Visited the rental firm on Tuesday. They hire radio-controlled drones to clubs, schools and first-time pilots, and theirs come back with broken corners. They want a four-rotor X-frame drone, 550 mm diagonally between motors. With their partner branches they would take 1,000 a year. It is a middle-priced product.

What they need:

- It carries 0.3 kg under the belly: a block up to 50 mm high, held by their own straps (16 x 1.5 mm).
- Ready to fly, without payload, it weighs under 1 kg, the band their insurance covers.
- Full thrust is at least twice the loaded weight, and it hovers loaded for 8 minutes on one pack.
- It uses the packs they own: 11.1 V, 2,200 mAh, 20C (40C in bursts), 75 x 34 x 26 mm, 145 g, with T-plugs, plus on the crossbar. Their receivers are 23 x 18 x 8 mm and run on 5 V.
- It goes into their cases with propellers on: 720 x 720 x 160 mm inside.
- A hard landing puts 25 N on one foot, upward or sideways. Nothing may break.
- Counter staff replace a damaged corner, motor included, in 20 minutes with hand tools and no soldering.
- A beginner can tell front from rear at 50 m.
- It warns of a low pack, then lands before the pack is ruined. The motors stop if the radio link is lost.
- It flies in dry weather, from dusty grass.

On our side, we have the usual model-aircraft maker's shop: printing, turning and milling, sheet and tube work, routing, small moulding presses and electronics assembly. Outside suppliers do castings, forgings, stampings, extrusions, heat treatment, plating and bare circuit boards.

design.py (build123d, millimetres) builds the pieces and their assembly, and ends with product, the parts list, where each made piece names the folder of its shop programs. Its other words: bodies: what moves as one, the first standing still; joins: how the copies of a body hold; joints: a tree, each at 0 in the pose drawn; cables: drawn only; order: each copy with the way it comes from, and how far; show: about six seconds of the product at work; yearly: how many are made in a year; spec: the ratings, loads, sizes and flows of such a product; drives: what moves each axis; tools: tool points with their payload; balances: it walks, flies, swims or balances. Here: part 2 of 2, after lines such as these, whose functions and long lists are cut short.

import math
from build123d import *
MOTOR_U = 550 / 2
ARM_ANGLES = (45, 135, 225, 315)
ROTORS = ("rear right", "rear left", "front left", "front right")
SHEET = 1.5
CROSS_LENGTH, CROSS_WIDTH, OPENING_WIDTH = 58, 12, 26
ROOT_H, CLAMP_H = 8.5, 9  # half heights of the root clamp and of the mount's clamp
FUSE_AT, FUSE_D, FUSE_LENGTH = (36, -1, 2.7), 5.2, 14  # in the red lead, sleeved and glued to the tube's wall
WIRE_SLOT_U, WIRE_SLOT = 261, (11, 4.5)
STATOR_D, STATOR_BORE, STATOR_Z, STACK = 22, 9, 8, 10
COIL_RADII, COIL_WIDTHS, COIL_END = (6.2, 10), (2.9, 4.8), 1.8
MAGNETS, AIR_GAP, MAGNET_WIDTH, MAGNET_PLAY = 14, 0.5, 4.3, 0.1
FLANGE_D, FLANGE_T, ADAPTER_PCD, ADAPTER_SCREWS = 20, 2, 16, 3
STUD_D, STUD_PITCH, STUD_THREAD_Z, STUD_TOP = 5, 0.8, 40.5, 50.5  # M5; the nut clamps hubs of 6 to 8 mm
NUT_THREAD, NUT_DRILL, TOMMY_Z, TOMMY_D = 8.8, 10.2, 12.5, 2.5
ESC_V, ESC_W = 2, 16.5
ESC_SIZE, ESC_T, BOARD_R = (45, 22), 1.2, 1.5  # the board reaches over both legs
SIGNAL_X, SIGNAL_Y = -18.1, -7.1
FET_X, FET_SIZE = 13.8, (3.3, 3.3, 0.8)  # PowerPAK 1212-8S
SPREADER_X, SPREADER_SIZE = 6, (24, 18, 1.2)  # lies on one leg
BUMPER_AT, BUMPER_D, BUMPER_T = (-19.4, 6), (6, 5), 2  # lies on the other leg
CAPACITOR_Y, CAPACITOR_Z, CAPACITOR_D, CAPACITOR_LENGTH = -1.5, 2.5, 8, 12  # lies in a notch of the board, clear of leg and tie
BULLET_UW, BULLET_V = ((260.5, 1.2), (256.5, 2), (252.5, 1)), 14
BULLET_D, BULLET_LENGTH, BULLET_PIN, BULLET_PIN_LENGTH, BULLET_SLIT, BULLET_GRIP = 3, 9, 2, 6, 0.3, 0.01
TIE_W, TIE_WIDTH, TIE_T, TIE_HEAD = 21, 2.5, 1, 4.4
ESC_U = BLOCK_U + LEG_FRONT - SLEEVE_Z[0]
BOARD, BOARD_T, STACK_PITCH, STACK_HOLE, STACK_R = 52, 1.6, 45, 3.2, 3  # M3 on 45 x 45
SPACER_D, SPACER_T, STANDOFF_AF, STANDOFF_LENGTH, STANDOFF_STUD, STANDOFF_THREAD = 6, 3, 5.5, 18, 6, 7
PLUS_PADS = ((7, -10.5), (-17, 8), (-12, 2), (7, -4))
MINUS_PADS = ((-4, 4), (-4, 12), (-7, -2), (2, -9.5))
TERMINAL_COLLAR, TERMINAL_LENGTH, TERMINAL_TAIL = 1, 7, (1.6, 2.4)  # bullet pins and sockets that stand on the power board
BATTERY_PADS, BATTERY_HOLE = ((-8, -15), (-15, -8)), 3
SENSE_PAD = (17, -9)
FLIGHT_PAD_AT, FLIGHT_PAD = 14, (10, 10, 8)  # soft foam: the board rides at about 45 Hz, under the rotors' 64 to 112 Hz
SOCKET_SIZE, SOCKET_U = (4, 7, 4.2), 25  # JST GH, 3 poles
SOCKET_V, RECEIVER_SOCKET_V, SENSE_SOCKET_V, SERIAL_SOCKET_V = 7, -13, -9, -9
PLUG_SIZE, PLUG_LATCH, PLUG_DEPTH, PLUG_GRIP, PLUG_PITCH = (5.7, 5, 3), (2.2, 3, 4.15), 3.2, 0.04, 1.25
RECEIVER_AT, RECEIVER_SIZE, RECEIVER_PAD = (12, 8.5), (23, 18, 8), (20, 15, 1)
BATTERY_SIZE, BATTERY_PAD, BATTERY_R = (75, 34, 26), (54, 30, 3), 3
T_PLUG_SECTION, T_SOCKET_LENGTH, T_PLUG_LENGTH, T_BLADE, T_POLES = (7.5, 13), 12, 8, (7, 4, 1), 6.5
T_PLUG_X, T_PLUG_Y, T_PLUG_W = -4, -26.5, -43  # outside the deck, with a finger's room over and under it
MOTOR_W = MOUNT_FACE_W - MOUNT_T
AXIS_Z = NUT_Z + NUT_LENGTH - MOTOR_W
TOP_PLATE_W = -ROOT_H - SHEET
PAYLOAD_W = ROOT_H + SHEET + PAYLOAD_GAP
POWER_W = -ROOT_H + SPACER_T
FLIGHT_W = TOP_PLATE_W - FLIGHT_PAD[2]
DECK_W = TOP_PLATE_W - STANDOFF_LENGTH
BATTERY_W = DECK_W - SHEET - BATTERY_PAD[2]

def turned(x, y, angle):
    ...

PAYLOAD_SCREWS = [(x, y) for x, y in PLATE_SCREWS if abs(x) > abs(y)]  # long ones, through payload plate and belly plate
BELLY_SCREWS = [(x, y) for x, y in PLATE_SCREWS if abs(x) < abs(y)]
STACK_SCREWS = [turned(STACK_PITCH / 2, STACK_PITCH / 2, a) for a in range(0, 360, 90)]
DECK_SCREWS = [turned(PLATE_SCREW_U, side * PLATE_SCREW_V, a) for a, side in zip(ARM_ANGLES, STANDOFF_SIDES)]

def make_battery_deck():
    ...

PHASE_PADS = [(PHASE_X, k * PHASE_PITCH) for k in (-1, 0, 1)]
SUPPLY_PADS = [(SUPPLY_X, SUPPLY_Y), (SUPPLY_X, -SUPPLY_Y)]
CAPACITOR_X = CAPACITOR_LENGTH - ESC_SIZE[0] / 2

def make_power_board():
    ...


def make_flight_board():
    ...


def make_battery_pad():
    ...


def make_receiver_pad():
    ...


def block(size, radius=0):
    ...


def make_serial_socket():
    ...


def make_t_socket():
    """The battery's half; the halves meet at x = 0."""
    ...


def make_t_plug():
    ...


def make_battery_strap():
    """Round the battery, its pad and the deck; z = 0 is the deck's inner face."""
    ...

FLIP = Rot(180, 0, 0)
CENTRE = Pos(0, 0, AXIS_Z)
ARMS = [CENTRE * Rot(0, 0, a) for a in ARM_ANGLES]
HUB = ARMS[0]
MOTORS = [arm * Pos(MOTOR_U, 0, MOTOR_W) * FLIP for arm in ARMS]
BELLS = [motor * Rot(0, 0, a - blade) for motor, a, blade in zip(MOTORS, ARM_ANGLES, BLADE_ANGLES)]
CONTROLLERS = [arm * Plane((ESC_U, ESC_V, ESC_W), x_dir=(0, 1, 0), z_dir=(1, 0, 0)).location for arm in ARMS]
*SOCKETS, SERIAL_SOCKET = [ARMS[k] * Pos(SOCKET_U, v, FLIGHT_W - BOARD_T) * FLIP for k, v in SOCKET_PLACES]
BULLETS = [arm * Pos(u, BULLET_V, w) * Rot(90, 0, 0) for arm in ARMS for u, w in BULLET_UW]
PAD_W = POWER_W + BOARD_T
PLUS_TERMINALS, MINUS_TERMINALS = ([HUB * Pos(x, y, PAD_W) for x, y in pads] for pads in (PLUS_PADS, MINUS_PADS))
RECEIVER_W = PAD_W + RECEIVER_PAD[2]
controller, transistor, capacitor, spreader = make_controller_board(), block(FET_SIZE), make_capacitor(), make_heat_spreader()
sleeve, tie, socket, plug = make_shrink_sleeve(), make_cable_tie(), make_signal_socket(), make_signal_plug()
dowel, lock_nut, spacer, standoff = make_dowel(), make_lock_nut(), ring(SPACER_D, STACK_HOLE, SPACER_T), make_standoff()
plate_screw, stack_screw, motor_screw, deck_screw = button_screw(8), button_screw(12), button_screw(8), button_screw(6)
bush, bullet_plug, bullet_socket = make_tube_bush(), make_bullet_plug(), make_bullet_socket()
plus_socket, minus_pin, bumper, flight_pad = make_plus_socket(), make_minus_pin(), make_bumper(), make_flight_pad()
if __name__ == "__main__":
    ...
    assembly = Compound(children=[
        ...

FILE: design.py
        *[place * Pos(CAPACITOR_X, CAPACITOR_Y, CAPACITOR_Z) * capacitor for place in CONTROLLERS],  # Capacitor
        *[place * Pos(SPREADER_X, 0, -FET_SIZE[2] - SPREADER_SIZE[2]) * spreader for place in CONTROLLERS],  # Heat spreader
        *[place * Pos(*BUMPER_AT) * bumper for place in CONTROLLERS],  # Bumper
        *[place * sleeve for place in CONTROLLERS],  # Shrink sleeve
        *[arm * Pos(0, 0, TIE_W) * tie for arm in ARMS],  # Cable tie
        *[place * bullet_plug for place in BULLETS],  # Bullet plug
        *[place * bullet_socket for place in BULLETS],  # Bullet socket
        *[place * plus_socket for place in PLUS_TERMINALS],  # Plus socket
        *[place * minus_pin for place in MINUS_TERMINALS],  # Minus pin
        *[place * Pos(0, 0, TERMINAL_LENGTH) * bullet_plug for place in PLUS_TERMINALS],  # Bullet plug
        *[place * Pos(0, 0, TERMINAL_COLLAR) * FLIP * bullet_socket for place in MINUS_TERMINALS],  # Bullet socket
        HUB * Pos(0, 0, POWER_W) * make_power_board(),  # Power board-1
        HUB * Pos(0, 0, FLIGHT_W) * FLIP * make_flight_board(),  # Flight board-1
        *[HUB * Pos(x, y, -ROOT_H) * spacer for x, y in STACK_SCREWS],  # Spacer
        *[HUB * Pos(x, y, PAD_W) * stack_screw for x, y in STACK_SCREWS],  # Stack screw
        *[arm * Pos(FLIGHT_PAD_AT, FLIGHT_PAD_AT, FLIGHT_W) * flight_pad for arm in ARMS],  # Flight pad
        *[CENTRE * Pos(x, y, TOP_PLATE_W) * FLIP * standoff for x, y in DECK_SCREWS],  # Standoff
        *[place * socket for place in SOCKETS],  # Signal socket
        SERIAL_SOCKET * make_serial_socket(),  # Serial socket-1
        *[place * plug for place in SOCKETS],  # Signal plug
        HUB * Pos(*RECEIVER_AT, PAD_W) * make_receiver_pad(),  # Receiver pad-1
        HUB * Pos(*RECEIVER_AT, RECEIVER_W) * block(RECEIVER_SIZE, 0.8),  # Receiver-1
        CENTRE * Pos(0, 0, DECK_W) * FLIP * make_battery_deck(),  # Battery deck-1
        *[CENTRE * Pos(x, y, DECK_W - SHEET) * FLIP * deck_screw for x, y in DECK_SCREWS],  # Deck screw
        CENTRE * Pos(0, 0, DECK_W - SHEET) * FLIP * make_battery_pad(),  # Battery pad-1
        CENTRE * Pos(0, 0, BATTERY_W) * FLIP * block(BATTERY_SIZE, BATTERY_R),  # Battery-1
        CENTRE * Pos(0, 0, DECK_W) * FLIP * make_battery_strap(),  # Battery strap-1
        CENTRE * Pos(T_PLUG_X, T_PLUG_Y, T_PLUG_W) * make_t_plug(),  # T-plug-1
        CENTRE * Pos(T_PLUG_X, T_PLUG_Y, T_PLUG_W) * make_t_socket(),  # T-socket-1
    ])


def point(place, *xyz):
    return [round(c, 3) for c in (place * Pos(*xyz)).position]


def way(place, *xyz):
    return [round(c, 4) for c in (place * Pos(*xyz)).position - place.position]


def of(piece, arm, count=1):
    """The names of one arm's copies of a piece."""
    return [f"{piece}-{arm * count + k + 1}" for k in range(count)]


def cable(d, finish, place, corners, reach=9):
    """A cable along straight runs, with each corner rounded over reach, or over as much as the runs allow."""
    corners = [Vector(c) for c in corners]
    runs = [b - a for a, b in zip(corners, corners[1:])]
    want = [0, *(math.tan(math.radians(a.get_angle(b)) / 2) for a, b in zip(runs, runs[1:])), 0]
    radius = [min(reach, run.length / (want[k] + want[k + 1])) for k, run in enumerate(runs)]
    marks = [(corners[0], runs[0])]
    for k in range(1, len(runs)):
        t = want[k] * min(radius[k - 1], radius[k])
        marks += [(corners[k] - runs[k - 1].normalized() * t, runs[k - 1]), (corners[k] + runs[k].normalized() * t, runs[k])]
    marks.append((corners[-1], runs[-1]))
    marks = [m for k, m in enumerate(marks) if k == 0 or (m[0] - marks[k - 1][0]).length > 0.3]
    return {"d": d, "finish": finish, "through": [["frame", point(place, *p), way(place, *run.normalized())] for p, run in marks]}


PROPELLER_NAMES = ("Black propeller CW-1", "Black propeller CCW-1", "Orange propeller CW-1", "Orange propeller CCW-1")
ADAPTER_NAMES = ("Left-hand adapter-1", "Propeller adapter-1", "Left-hand adapter-2", "Propeller adapter-2")
SPINNER_NAMES = ("Left-hand spinner nut-1", "Spinner nut-1", "Left-hand spinner nut-2", "Spinner nut-2")
FOOT_NAMES = ("Black foot-1", "Black foot-2", "Orange foot-1", "Orange foot-2")
SIGNAL_PLUG_NAMES = of("Signal plug", 0, len(SOCKETS))
SOCKET_NAMES = [*of("Signal socket", 0, len(SOCKETS)), "Serial socket-1"]
UP, DOWN = [0, 0, 1], [0, 0, -1]
RED, BLACK, WHITE = "#e8341c rubber", "black rubber", "white plastic"


def put(copies, source=None, travel=30, **more):
    return {"put": list(copies), **({"from": source, "travel": travel} if source else {}), **more}


def arm_steps(k):
    arm, bell = ARMS[k], BELLS[k]
    outer, inner, legs = of("Bearing outer ring", k, 2), of("Bearing inner ring", k, 2), of("Leg plate", k, 2)
    washers, screws = of("Leg washer", k, 4), of("Leg screw", k, 4)
    return [
        {"group": f"bell {k + 1}", "steps": [
            put(of("Bell cap", k)), put(of("Motor shaft", k), UP, 20), put(of("Grub screw", k), way(bell, -1, 0, 0), 15), put(of("Flux ring", k), UP, 35),
            put(of("Magnet", k, MAGNETS), UP), put([ADAPTER_NAMES[k]], DOWN), put(of("Adapter screw", k, ADAPTER_SCREWS), DOWN, 35)]},
        {"group": f"motor {k + 1}", "steps": [
            put(of("Motor base", k)), put([outer[0], inner[0]], UP, 10), put([outer[1], inner[1]], DOWN, 10),
            put(of("Stator core", k) + of("Stator winding", k), DOWN, 20), put([f"@bell {k + 1}"], DOWN, 35),
            put(of("Shim", k), UP, 10), put(of("E-clip", k), way(bell, -1, 0, 0), 20)]},
        {"group": f"controller {k + 1}", "steps": [
            put(of("Controller board", k)), put(of("Power transistor", k, 3), way(arm, -1, 0, 0), 10), put(of("Capacitor", k), way(arm, 1, 0, 0), 10),
            put(of("Heat spreader", k) + of("Bumper", k), way(arm, -1, 0, 0), 10), put(of("Shrink sleeve", k), way(arm, 0, 1, 0), 55)]},
        {"group": f"tube {k + 1}", "steps": [
            put(of("Arm tube", k)), put(of("Lead fuse", k), way(arm, -1, 0, 0), 25), put(of("Warning label", k), DOWN, 10),
            *(put([bush], way(arm, side, 0, 0), 10) for bush, side in zip(of("Tube bush", k, 2), (-1, 1)))]},
        {"group": f"arm {k + 1}", "steps": [
            put(of("Motor mount", k)), put(of("Dowel", k, 2)[1:], DOWN, 10), put([f"@motor {k + 1}"], DOWN, 15), put(of("Motor screw", k, 4), UP, 15),
            put([f"@tube {k + 1}"], UP, 15), put(of("Mount cap", k), UP, 15), put(of("Clamp screw", k, 2), UP, 20),
            *(put(copies, way(arm, 0, -1, 0), 10) for copies in (legs[:1], washers[:2], screws[:2])),
            *(put(copies, way(arm, 0, 1, 0), 10) for copies in (legs[1:], washers[2:], screws[2:])),
            put([f"@controller {k + 1}"], way(arm, 1, 0, 0), 50), put(of("Cable tie", k), in_place="tied"), put([FOOT_NAMES[k]], UP, 30),
            put(of("Bullet plug", k, 3), way(arm, 0, 1, 0), 25), put(of("Bullet socket", k, 3), way(arm, 0, 1, 0), 20)]},
        {"group": f"saddle {k + 1}", "steps": [put(of("Root clamp", k)), put(of("Dowel", k, 2)[:1], DOWN, 10)]},
    ]


def supply_plugs(k):
    """The ends of one arm's red and black lead."""
    return [f"{piece}-{len(BULLETS) + k + 1}" for piece in ("Bullet plug", "Bullet socket")]


def arm_joins(k):
    """Steel screws without a lock nut go in with thread locker; M3 takes 0.4 N m, and the root screws 0.25 N m."""
    def pairs(piece, others, how):
        return [[of(piece, k)[0], other, how] for other in others]
    roots, dowels = of("Root clamp", k) + of("Root cap", k), of("Dowel", k, 2)
    return [
        *pairs("Arm tube", roots + of("Motor mount", k) + of("Mount cap", k), "clamp"),
        [dowels[0], roots[0], "press"], *pairs("Motor mount", dowels[1:], "press"),
        *pairs("Arm tube", of("Tube bush", k, 2), "press"),
        *pairs("Arm tube", of("Lead fuse", k) + of("Warning label", k), "glue"),
        *([plug, socket, "press"] for plug, socket in zip(of("Bullet plug", k, 3), of("Bullet socket", k, 3))),  # sprung pins
        *pairs("Plus socket", supply_plugs(k)[:1], "press"), *pairs("Minus pin", supply_plugs(k)[1:], "press"),
        *pairs("Plus socket", ["Power board-1"], "solder"), *pairs("Minus pin", ["Power board-1"], "solder"),
        *pairs("Flight pad", ["Top plate-1", "Flight board-1"], "glue"),
        *([FOOT_NAMES[k], leg, "glue"] for leg in of("Leg plate", k, 2)),
        *pairs("Motor base", of("Bearing outer ring", k, 2), "press"), *pairs("Motor base", of("Stator core", k), "glue"),
        *pairs("Bell cap", of("Motor shaft", k), "press"),
        *pairs("Flux ring", of("Bell cap", k) + of("Magnet", k, MAGNETS), "glue"),  # the putty that balances the bell is undrawn
        *pairs("Controller board", of("Power transistor", k, 3) + of("Capacitor", k), "solder"), *pairs("Controller board", of("Bumper", k), "glue"),
        *pairs("Heat spreader", of("Power transistor", k, 3), "glue"),
        *pairs("Controller board", of("Shrink sleeve", k), "clamp"),  # slid on loose and shrunk tight with heat
        *pairs("Cable tie", of("Shrink sleeve", k) + of("Leg plate", k, 2), "tie"),
    ]


# Cable ways. In each tube the three leads lie side by side, at these v and w.
SUPPLY_D, PHASE_D, SIGNAL_D, CORE_D, BATTERY_LEAD_D, AERIAL_D = 2, 1.5, 1.3, 0.8, 3.2, 2  # 18 AWG, 20 AWG, 3 x 30 AWG, 28 AWG, 14 AWG, coaxial
RED_LANE, BLACK_LANE, SIGNAL_LANE = FUSE_AT[1:], (1.5, 0), (-2, -0.7)
PLUG_W, PLUG_U = FLIGHT_W - BOARD_T - SOCKET_SIZE[2] / 2, SOCKET_U - PLUG_DEPTH + PLUG_SIZE[0]
TERMINAL_W = PAD_W + TERMINAL_COLLAR + BULLET_LENGTH
RED_WAYS = (  # from each tube's mouth to above its terminal, as u, v, w of the first arm
    ((24.5, -1, 2.7), (22.5, -5, 15), (*PLUS_PADS[0], 15)),
    ((1, 24, 2.7), (1, 23, 17), (*PLUS_PADS[1], 15)),
    ((-24, 1, 2.7), (-24, 2, 14.8), (*PLUS_PADS[2], 14.8)),
    ((-1, -26, 2.7), (-6, -5, 13), (*PLUS_PADS[3], 13)),
)
BLACK_WAYS = (
    ((26, 1.5, 0), (27.5, 3, 19), (19, 10, 16), (*MINUS_PADS[0], 14)),
    ((-1.5, 24, 0), (-4, 24, 12.2), (*MINUS_PADS[1], 12.2)),
    ((-23, -1.5, 0), (-23, -3, 12.2), (*MINUS_PADS[2], 12.2)),
    ((1.5, -24, 0), (3, -24, 12.2), (*MINUS_PADS[3], 12.2)),
)


def on_controller(x, y, d):
    """Where a wire lies on a pad of the speed controller."""
    return ESC_U + ESC_T + d / 2, ESC_V + x, ESC_W + y


def arm_cables(k):
    """The signal lead's three cores are drawn as one cable"""
    def centre(corners, pad):
        return [(*turned(u, v, -90 * k), w) for u, v, w in (*corners, (*pad, TERMINAL_W))]
    plus, minus = (on_controller(*p, SUPPLY_D) for p in SUPPLY_PADS)
    signal = on_controller(SIGNAL_X, SIGNAL_Y, SIGNAL_D)
    drop = (BOARD / 2 + CROSS_LENGTH / 2) / 2
    cables = [
        cable(SUPPLY_D, RED, ARMS[k], [plus, (plus[0], -38, plus[2]), (257.5, -38, 4), (256.5, *RED_LANE), (FUSE_AT[0] + FUSE_LENGTH, *RED_LANE)]),
        cable(SUPPLY_D, RED, ARMS[k], [FUSE_AT, *centre(RED_WAYS[k], PLUS_PADS[k])]),
        cable(SUPPLY_D, BLACK, ARMS[k], [minus, (minus[0], -26, minus[2]), (249.5, -43, 11.5), (261.5, -43, 4), (259.5, -16, 0), (259.5, *BLACK_LANE), *centre(BLACK_WAYS[k], MINUS_PADS[k])]),
        cable(SIGNAL_D, WHITE, ARMS[k], [signal, (signal[0], -23, signal[2]), (249.5, -31, 11.5), (251, -31, 0), (254, *SIGNAL_LANE), (drop, *SIGNAL_LANE),
                                         (drop, SIGNAL_LANE[0], PLUG_W), (37.5, SIGNAL_LANE[0], PLUG_W), (37.5, SOCKET_V, PLUG_W), (PLUG_U, SOCKET_V, PLUG_W)], 4.5),
    ]
    tails = (((260.5, 3.4, 1.2),), ((256.5, 6, 2), (262, 0, 5)), ((252.5, 4, 1), (262, -2.6, 7)))
    for pad, (u, w), turn, tail, v in zip(PHASE_PADS, BULLET_UW, (29.5, 31, 32), tails, (3.4, 0, -2.6)):
        start, coil = on_controller(*pad, PHASE_D), (MOTOR_U - 9.2, v * 0.7, MOTOR_W - STATOR_Z + COIL_END)
        cables += [
            cable(PHASE_D, BLACK, ARMS[k], [start, (start[0], turn, start[2]), (u, turn, w), (u, BULLET_V + BULLET_LENGTH, w)], 4.7),
            cable(PHASE_D, BLACK, ARMS[k], [(u, BULLET_V - BULLET_LENGTH + BULLET_PIN_LENGTH, w), *tail, (WIRE_SLOT_U + 1, v * 0.7, MOTOR_W - 1), coil], 4.7),
        ]
    return cables


def centre_cables():
    cables = []
    bends = (((3.5, -26, 1.5), (3.5, -34, 1.5), (10, -46, 0), (10, -44, -18)), ((-3, -26, 1.5), (-3, -45, 1), (9.5, -42.5, -29)))
    for pad, bend, side, finish in zip(BATTERY_PADS, bends, (-1, 1), (RED, BLACK)):
        w, x = T_PLUG_W + side * T_POLES / 2, T_PLUG_X + T_PLUG_LENGTH
        swing = x + 22.5 - 4.5 * side
        cables += [
            cable(BATTERY_LEAD_D, finish, CENTRE, [(*turned(*pad, ARM_ANGLES[0]), PAD_W), *bend, (swing, T_PLUG_Y, w), (x, T_PLUG_Y, w)], 10),
            cable(BATTERY_LEAD_D, finish, CENTRE, [(T_PLUG_X - T_SOCKET_LENGTH, T_PLUG_Y, w), (-19.5, T_PLUG_Y, w), (-28, -20, w), (-41, -20, w), (-41, 6, w), (-BATTERY_SIZE[0] / 2, 11, w)], 10),
        ]
    side, end, w = RECEIVER_AT[1] + RECEIVER_SIZE[1] / 2, RECEIVER_AT[0] - RECEIVER_SIZE[0] / 2, RECEIVER_W + RECEIVER_SIZE[2] / 2
    for k, finish in zip((-PLUG_PITCH, 0, PLUG_PITCH), (WHITE, RED, BLACK)):  # signal, 5 V and ground, round the top plate's edge
        pole = k - RECEIVER_SOCKET_V
        cables.append(cable(CORE_D, finish, HUB, [(17 + k, side, w), (17 + k, 22 - k / 2, w), (31 + k, 31 - k, w), (31 + k / 2, 31 - k, PLUG_W),
                                                  (pole, 38 - k, PLUG_W), (pole, PLUG_U, PLUG_W)], 4.5))
    u, v, w, loop, pole = 23.6, -4.6, -14.1, 32.4, SENSE_SOCKET_V + PLUG_PITCH  # pack voltage, down the first arm's plug way
    cables.append(cable(CORE_D, WHITE, HUB, [(*SENSE_PAD, PAD_W), (*SENSE_PAD, 0.5), (u, v, 0.5), (u, v, w), (loop, pole, w), (loop, pole, PLUG_W), (PLUG_U, pole, PLUG_W)], 3))
    return cables + [cable(AERIAL_D, BLACK, HUB, [(end, 15.5, 2), (-14, 15.5, 2), (-29, 28, 2), (-45, 26, 0), (-46.5, 18, -2)])]


def made(folder, material, finish, **more):
    return {"folder": folder, "material": material, "finish": finish, **more}


def bought(name, material, finish, grams, **more):
    return {"bought": name, "material": material, "finish": finish, "grams": grams, **more}


def thread(male, d, pitch, start, end, **more):
    return {"male": male, "d": d, "pitch": pitch, "from": [0, 0, start], "to": [0, 0, end], **more}


LAMINATE, ALUMINIUM, NYLON = "phenolic laminate", "aluminium 6061-T6", "PA6-GF30"
CARBON, GRAPHITE, SILVER = "#17181a plastic", "#7c7e82 plastic", "aluminium"
STATOR = "wound brushless motor stator 2210, 12 teeth, 720 rpm/V, 11.1 V 18 A"

product = {
    "name": "550 mm X quadcopter",
    "yearly": 1000,
    "pieces": {
        "Top plate": made("top_plate", LAMINATE, CARBON),
        "Belly plate": made("belly_plate", LAMINATE, GRAPHITE),
        "Payload plate": made("payload_plate", LAMINATE, GRAPHITE),
        "Battery deck": made("battery_deck", LAMINATE, CARBON),
        "Leg plate": made("leg_plate", LAMINATE, CARBON),
        "Root clamp": made("root_clamp", ALUMINIUM, SILVER),
        "Root cap": made("root_cap", ALUMINIUM, SILVER),
        "Motor mount": made("motor_mount", ALUMINIUM, SILVER),
        "Mount cap": made("mount_cap", ALUMINIUM, SILVER),
        "Black foot": made("ball_foot", "foam", "#222428 plastic"),
        "Orange foot": made("ball_foot", "foam", "#fb5f22 plastic"),
        "Motor base": made("motor_base", ALUMINIUM, SILVER),
        "Bell cap": made("bell_cap", ALUMINIUM, SILVER),
        "Flux ring": made("flux_ring", "mild steel S235", "nickel"),
        "Motor shaft": made("motor_shaft", "stainless steel 420", "stainless steel"),
        "Propeller adapter": made("propeller_adapter", ALUMINIUM, SILVER, threads=[thread(True, STUD_D, STUD_PITCH, STUD_THREAD_Z, STUD_TOP)]),
        "Left-hand adapter": made("left_hand_adapter", ALUMINIUM, SILVER, threads=[thread(True, STUD_D, STUD_PITCH, STUD_THREAD_Z, STUD_TOP, left=True)]),
        "Spinner nut": made("spinner_nut", ALUMINIUM, SILVER, threads=[thread(False, STUD_D, STUD_PITCH, 0, NUT_THREAD)]),
        "Left-hand spinner nut": made("left_hand_nut", ALUMINIUM, SILVER, threads=[thread(False, STUD_D, STUD_PITCH, 0, NUT_THREAD, left=True)]),
        "Black propeller CW": made("propeller_cw", NYLON, "#222428 plastic"),
        "Black propeller CCW": made("propeller_ccw", NYLON, "#222428 plastic"),
        "Orange propeller CW": made("propeller_cw", NYLON, "#fca02c plastic"),
        "Orange propeller CCW": made("propeller_ccw", NYLON, "#fca02c plastic"),
        "Controller board": made("controller_board", "FR4", "red plastic"),
        "Power board": made("power_board", "FR4", "black plastic"),
        "Flight board": made("flight_board", "FR4", "blue plastic"),
        "Heat spreader": made("heat_spreader", "aluminium 5052-H32", SILVER),
        "Battery pad": made("battery_pad", "foam", "black rubber"),
        "Receiver pad": made("receiver_pad", "foam", "black rubber"),
        "Flight pad": made("flight_pad", "foam", "black rubber"),
        # E 80 and G 15 GPa: an arm gives 0.5 mm at full thrust; it bends at 55 Hz and twists at 150 Hz, outside the rotors' 64 to 112 Hz.
        "Arm tube": bought("roll-wrapped carbon fibre tube 13 x 11, 218 long, 0 and 45 degree plies", "carbon fibre", CARBON, 12.7),
        "Stator core": bought(STATOR, "electrical steel M270-35A", "#3f7a4a paint", 13),
        "Stator winding": bought(STATOR, "copper", "copper", 9),
        "Magnet": bought("arc magnet N42SH 10 x 4.3 x 1.5", "neodymium", "nickel", 0.47),
        "Bearing outer ring": {"bought": "BEARING 683"},
        "Bearing inner ring": {"bought": "BEARING 683"},
        "Shim": bought("brass shim washer 3 x 4.2 x 0.5", "brass", "brass", 0.03),
        "E-clip": {"bought": "DIN6799 2.3", "finish": "stainless steel"},
        "Grub screw": {"bought": "ISO4026 M2.5x3", "finish": "blackened steel"},
        "Adapter screw": {"bought": "ISO4762 M2x6", "finish": "blackened steel"},
        "Propeller washer": {"bought": "ISO7089 M5"},
        "Plate screw": {"bought": "ISO7380 M3x8", "finish": "stainless steel"},
        "Payload screw": {"bought": "ISO7380 M3x20", "finish": "stainless steel"},
        "Lock nut": {"bought": "ISO10511 M3"},
        "Dowel": {"bought": "ISO2338 2.5x5"},
        "Clamp screw": {"bought": "ISO4762 M3x12", "finish": "blackened steel"},
        "Root screw": {"bought": "ISO4762 M2.5x12", "finish": "blackened steel"},
        "Leg washer": {"bought": "ISO7089 M3"},
        "Leg screw": {"bought": "ISO4762 M3x8", "finish": "blackened steel"},
        "Motor screw": {"bought": "ISO7380 M3x8", "finish": "blackened steel"},
        "Stack screw": {"bought": "ISO7380 M3x12"},
        "Deck screw": bought("nylon button-head screw M3 x 6", "PA6", "black plastic", 0.08, threads=[thread(True, 3, 0.5, 0, -6)]),
        "Spacer": bought("nylon spacer 6 x 3.2 x 3", "PA6", "black plastic", 0.07),
        "Payload spacer": bought("aluminium spacer 6 x 3.2 x 12", "aluminium", SILVER, 0.66),
        "Standoff": bought("aluminium hexagon standoff M3 x 18, male-female", "aluminium", SILVER, 1.2,
                           threads=[thread(True, 3, 0.5, 0, -STANDOFF_STUD), thread(False, 3, 0.5, STANDOFF_LENGTH, STANDOFF_LENGTH - STANDOFF_THREAD)]),
        "Power transistor": bought("P-channel MOSFET SiSS27DN 30 V 50 A", "epoxy", "black plastic", 0.04),
        "Capacitor": bought("polymer capacitor 330 uF 25 V, 18 milliohm, 4.4 A ripple, 8 x 12", "aluminium", "#17402f plastic", 0.9),
        "Bumper": {"bought": "FOOT 6x2"},
        "Shrink sleeve": bought("heat-shrink sleeve, 30 flat x 47", "PVC", "#5aa0e6 plastic", 1.2, flexible=True),
        "Cable tie": bought("cable tie 2.5 x 150", "PA6", WHITE, 0.4, flexible=True),
        "Tube bush": bought("flanged rubber grommet for an 11 mm hole, bore 9", "rubber", BLACK, 0.2),
        "Lead fuse": bought("in-line fuse 20 A 32 V, 5.2 x 14 with its sleeve", "epoxy", "black plastic", 0.4),
        "Warning label": bought("printed vinyl label 60 x 18, never fly over people", "PVC", WHITE, 0.15),
        "Bullet plug": bought("gold bullet connector 2 mm 25 A, male, sleeved", "brass", "black plastic", 0.25),
        "Bullet socket": bought("gold bullet connector 2 mm 25 A, female, sleeved", "brass", "black plastic", 0.25),
        "Plus socket": bought("gold bullet connector 2 mm 25 A, female, board mounting", "brass", "brass", 0.3),
        "Minus pin": bought("gold bullet connector 2 mm 25 A, male, board mounting", "brass", "brass", 0.25),
        "Signal socket": bought("JST GH socket SM03B-GHS-TB", "PA6", "#e8e2cf plastic", 0.15),
        "Serial socket": bought("JST GH socket SM04B-GHS-TB", "PA6", "#e8e2cf plastic", 0.18),
        "Signal plug": bought("JST GH plug GHR-03V-S", "PA6", WHITE, 0.08),
        "Receiver": bought("6-channel 2.4 GHz receiver with failsafe, 5 V 40 mA", "ABS", "#8b8f93 plastic", 4),
        "Battery": bought("lithium polymer flight battery 3S 11.1 V 2200 mAh 20C, 40C burst, short", "lithium polymer", "#2a2c30 plastic", 145),
        "Battery strap": bought("hook-and-loop battery strap 20 x 200", "fabric", "black fabric", 3, flexible=True),
        "T-plug": bought("T-plug connector 60 A, 100 A burst, male", "PA6", "#c4261d plastic", 2),
        "T-socket": bought("T-plug connector 60 A, 100 A burst, female", "PA6", "#c4261d plastic", 2.5),
    },
    "bodies": {"frame": ["Top plate-1"], **{
        f"{name} rotor": [PROPELLER_NAMES[k], ADAPTER_NAMES[k], SPINNER_NAMES[k], *of("Magnet", k, MAGNETS), *of("Bearing inner ring", k, 2), *of("Adapter screw", k, ADAPTER_SCREWS), *(
            of(piece, k)[0] for piece in ("Motor shaft", "Shim", "E-clip", "Bell cap", "Grub screw", "Flux ring", "Propeller washer"))]
        for k, name in enumerate(ROTORS)}},
    "joins": [
        *(join for k in range(4) for join in arm_joins(k)),
        # The signal plugs are keyed and latch in their sockets
        *([socket, "Flight board-1", "solder"] for socket in SOCKET_NAMES),
        *([socket, plug, "press"] for socket, plug in zip(of("Signal socket", 0, len(SOCKETS)), SIGNAL_PLUG_NAMES)),
        ["Receiver pad-1", "Power board-1", "glue"], ["Receiver-1", "Receiver pad-1", "glue"], ["Battery pad-1", "Battery deck-1", "glue"],
        ["Battery strap-1", "Battery-1", "tie"], ["Battery strap-1", "Battery deck-1", "tie"],  # drawn tight and closed by hook and loop
        ["T-socket-1", "T-plug-1", "press"],  # sprung blades; the pair hangs on its leads
        *([spacer, "Payload plate-1", "glue"] for spacer in of("Payload spacer", 0, len(PAYLOAD_SCREWS))),  # so that none gets lost in a swap
    ],
    # Each axis points so that a positive turn gives thrust.
    "joints": [{"name": name, "type": "hinge", "on": "frame", "moves": f"{name} rotor", "at": point(MOTORS[k], 0, 0, STATOR_Z), "axis": (UP, DOWN)[k % 2]}
               for k, name in enumerate(ROTORS)],
    # The moving part of each motor is the flux ring with its magnets. The speed is that without load; a propeller holds it to 6,700 rpm.
    # 720 rpm/V gives 0.0133 N m/A: 0.12 N m at 9 A, 0.24 N m at the controller's 18 A, and 7,990 rpm at 11.1 V.
    "drives": [{"joint": name, "by": of("Stator core", k) + of("Flux ring", k), "rated": 0.12, "peak": 0.24, "speed": 720 * 11.1 * 6, "brake": False}
               for k, name in enumerate(ROTORS)],
    "tools": [{"on": "Payload plate-1", "at": [0, 0, AXIS_Z + PAYLOAD_W + SHEET], "payload_kg": 0.3}],
    "balances": True,
    # Battery rail: 11.1 V from the pack, through the T-plug and two 14 AWG leads to the power board. The plug is the only isolator; there is no main fuse that could stop all four motors in flight.
    # Steady full throttle takes 4 x 9 A of the pack's 44 A. The drives' peak of 4 x 18 = 72 A lasts under a second: the pack gives 88 A, the plug 100 A, and the board is laid for 72 A.
    # Each speed controller: 18 A on an 18 AWG pair inside its tube, with a 20 A fuse in the red lead. Red ends in a bullet plug and black in a bullet socket, so that they fit the power board one way only.
    # It drives its motor on three 20 AWG phase wires with bullet connectors, ramps its duty so that a throttle step stays within 18 A, and has no low-voltage cut-off.
    # The flight board reads the pack's voltage on a single core from the power board, and scales the throttle so that a full pack gives no more than 11.1 V would.
    # Under 10.5 V for two seconds it sounds its buzzer, and under 9.9 V it lowers all four drives together and lands; the pack has no protection board of its own.
    # 5 V rail: 0.15 A from the first controller's regulator, on its three-core signal lead to the flight board and its buzzer, and on to the receiver.
    # 3.3 V rail: 20 mA from the flight board's regulator, for its processor and its gyroscope and accelerometer.
    # Each controller takes 1 to 2 ms pulses from the flight board on its signal lead, and senses its rotor in the idle phase; no brakes or encoders.
    # The receiver's lead carries all six channels; disarming, or its failsafe, stops all four drives.
    "cables": [*(c for k in range(4) for c in arm_cables(k)), *centre_cables()],

    "order": [
        *(step for k in range(4) for step in arm_steps(k)),
        # The flight board is programmed at its ISP header, and the power board's battery and sense leads are soldered, before they go in.
        {"group": "flight board", "steps": [put(["Flight board-1"]), put(SOCKET_NAMES, DOWN, 10)]},
        {"group": "power board", "steps": [put(["Power board-1"]), put(of("Plus socket", 0, 4) + of("Minus pin", 0, 4), UP, 10)]},
        {"group": "payload plate", "steps": [put(["Payload plate-1"]), put(of("Payload spacer", 0, len(PAYLOAD_SCREWS)), DOWN, 10)]},
        put(["Top plate-1"]),
        *(step for k in range(4) for step in (put([f"@saddle {k + 1}"], UP, 10), put(of("Plate screw", len(BELLY_SCREWS) + k), DOWN, 15), put(of("Standoff", k), DOWN, 15))),
        put(of("Spacer", 0, 4), UP, 20), put(["@power board"], UP, 25), put(of("Stack screw", 0, 4), UP, 25), put(of("Lock nut", 0, 4), DOWN, 15),
        put(of("Flight pad", 0, 4), DOWN, 15), put(["@flight board"], DOWN, 20),
        # Each arm is screwed fast by itself. Its signal plug goes down the power board's notch and the top plate's opening, 7 x 12, and out over the flight board.
        *(step for k in range(4) for step in (put([f"@arm {k + 1}"], UP, 80), put(of("Root cap", k), UP, 15), put(of("Root screw", k, 2), UP, 20), put(supply_plugs(k), UP, 15))),
        put(["Receiver pad-1"], UP, 15), put(["Receiver-1"], UP, 15),
        *(put([name], way(place, 1, 0, 0), 8) for name, place in zip(SIGNAL_PLUG_NAMES, SOCKETS)),
        put(["Belly plate-1"], UP, 80), put(of("Plate screw", 0, len(BELLY_SCREWS)), UP, 15),
        put(["@payload plate"], UP, 30), put(of("Payload screw", 0, len(PAYLOAD_SCREWS)), UP, 25),
        put(["Battery deck-1"], DOWN, 40), put(of("Deck screw", 0, 4), DOWN, 15), put(["T-plug-1"], DOWN, 20),
        put(["Battery pad-1"], DOWN, 20), put(["Battery-1"], DOWN, 30), put(["Battery strap-1"], in_place="threaded"), put(["T-socket-1"], [-1, 0, 0], 10),
        # Each propeller is balanced on a mandrel before it goes on.
        put(PROPELLER_NAMES, DOWN, 30), put(of("Propeller washer", 0, 4), DOWN, 15), put(SPINNER_NAMES, DOWN, 15),
    ],
    "show": [{"move": {name: 360 * t for name, t in zip(ROTORS, turns)}, "seconds": 1.2, "steady": True}
             for turns in ((1, 1, 1, 1), (4, 4, 4, 4), (7, 7, 6, 6), (9, 10, 9, 8), (12, 12, 12, 10))],
    "spec": {"grams": 875, "volts": 11.1, "loads": [{"on": "Motor mount-1", "newtons": 6.5, "way": DOWN},
                                                    {"on": "Black foot-1", "newtons": 25, "way": DOWN},
                                                    {"on": "Black foot-2", "newtons": 25, "way": way(ARMS[1], 0, 1, 0)}]},
}
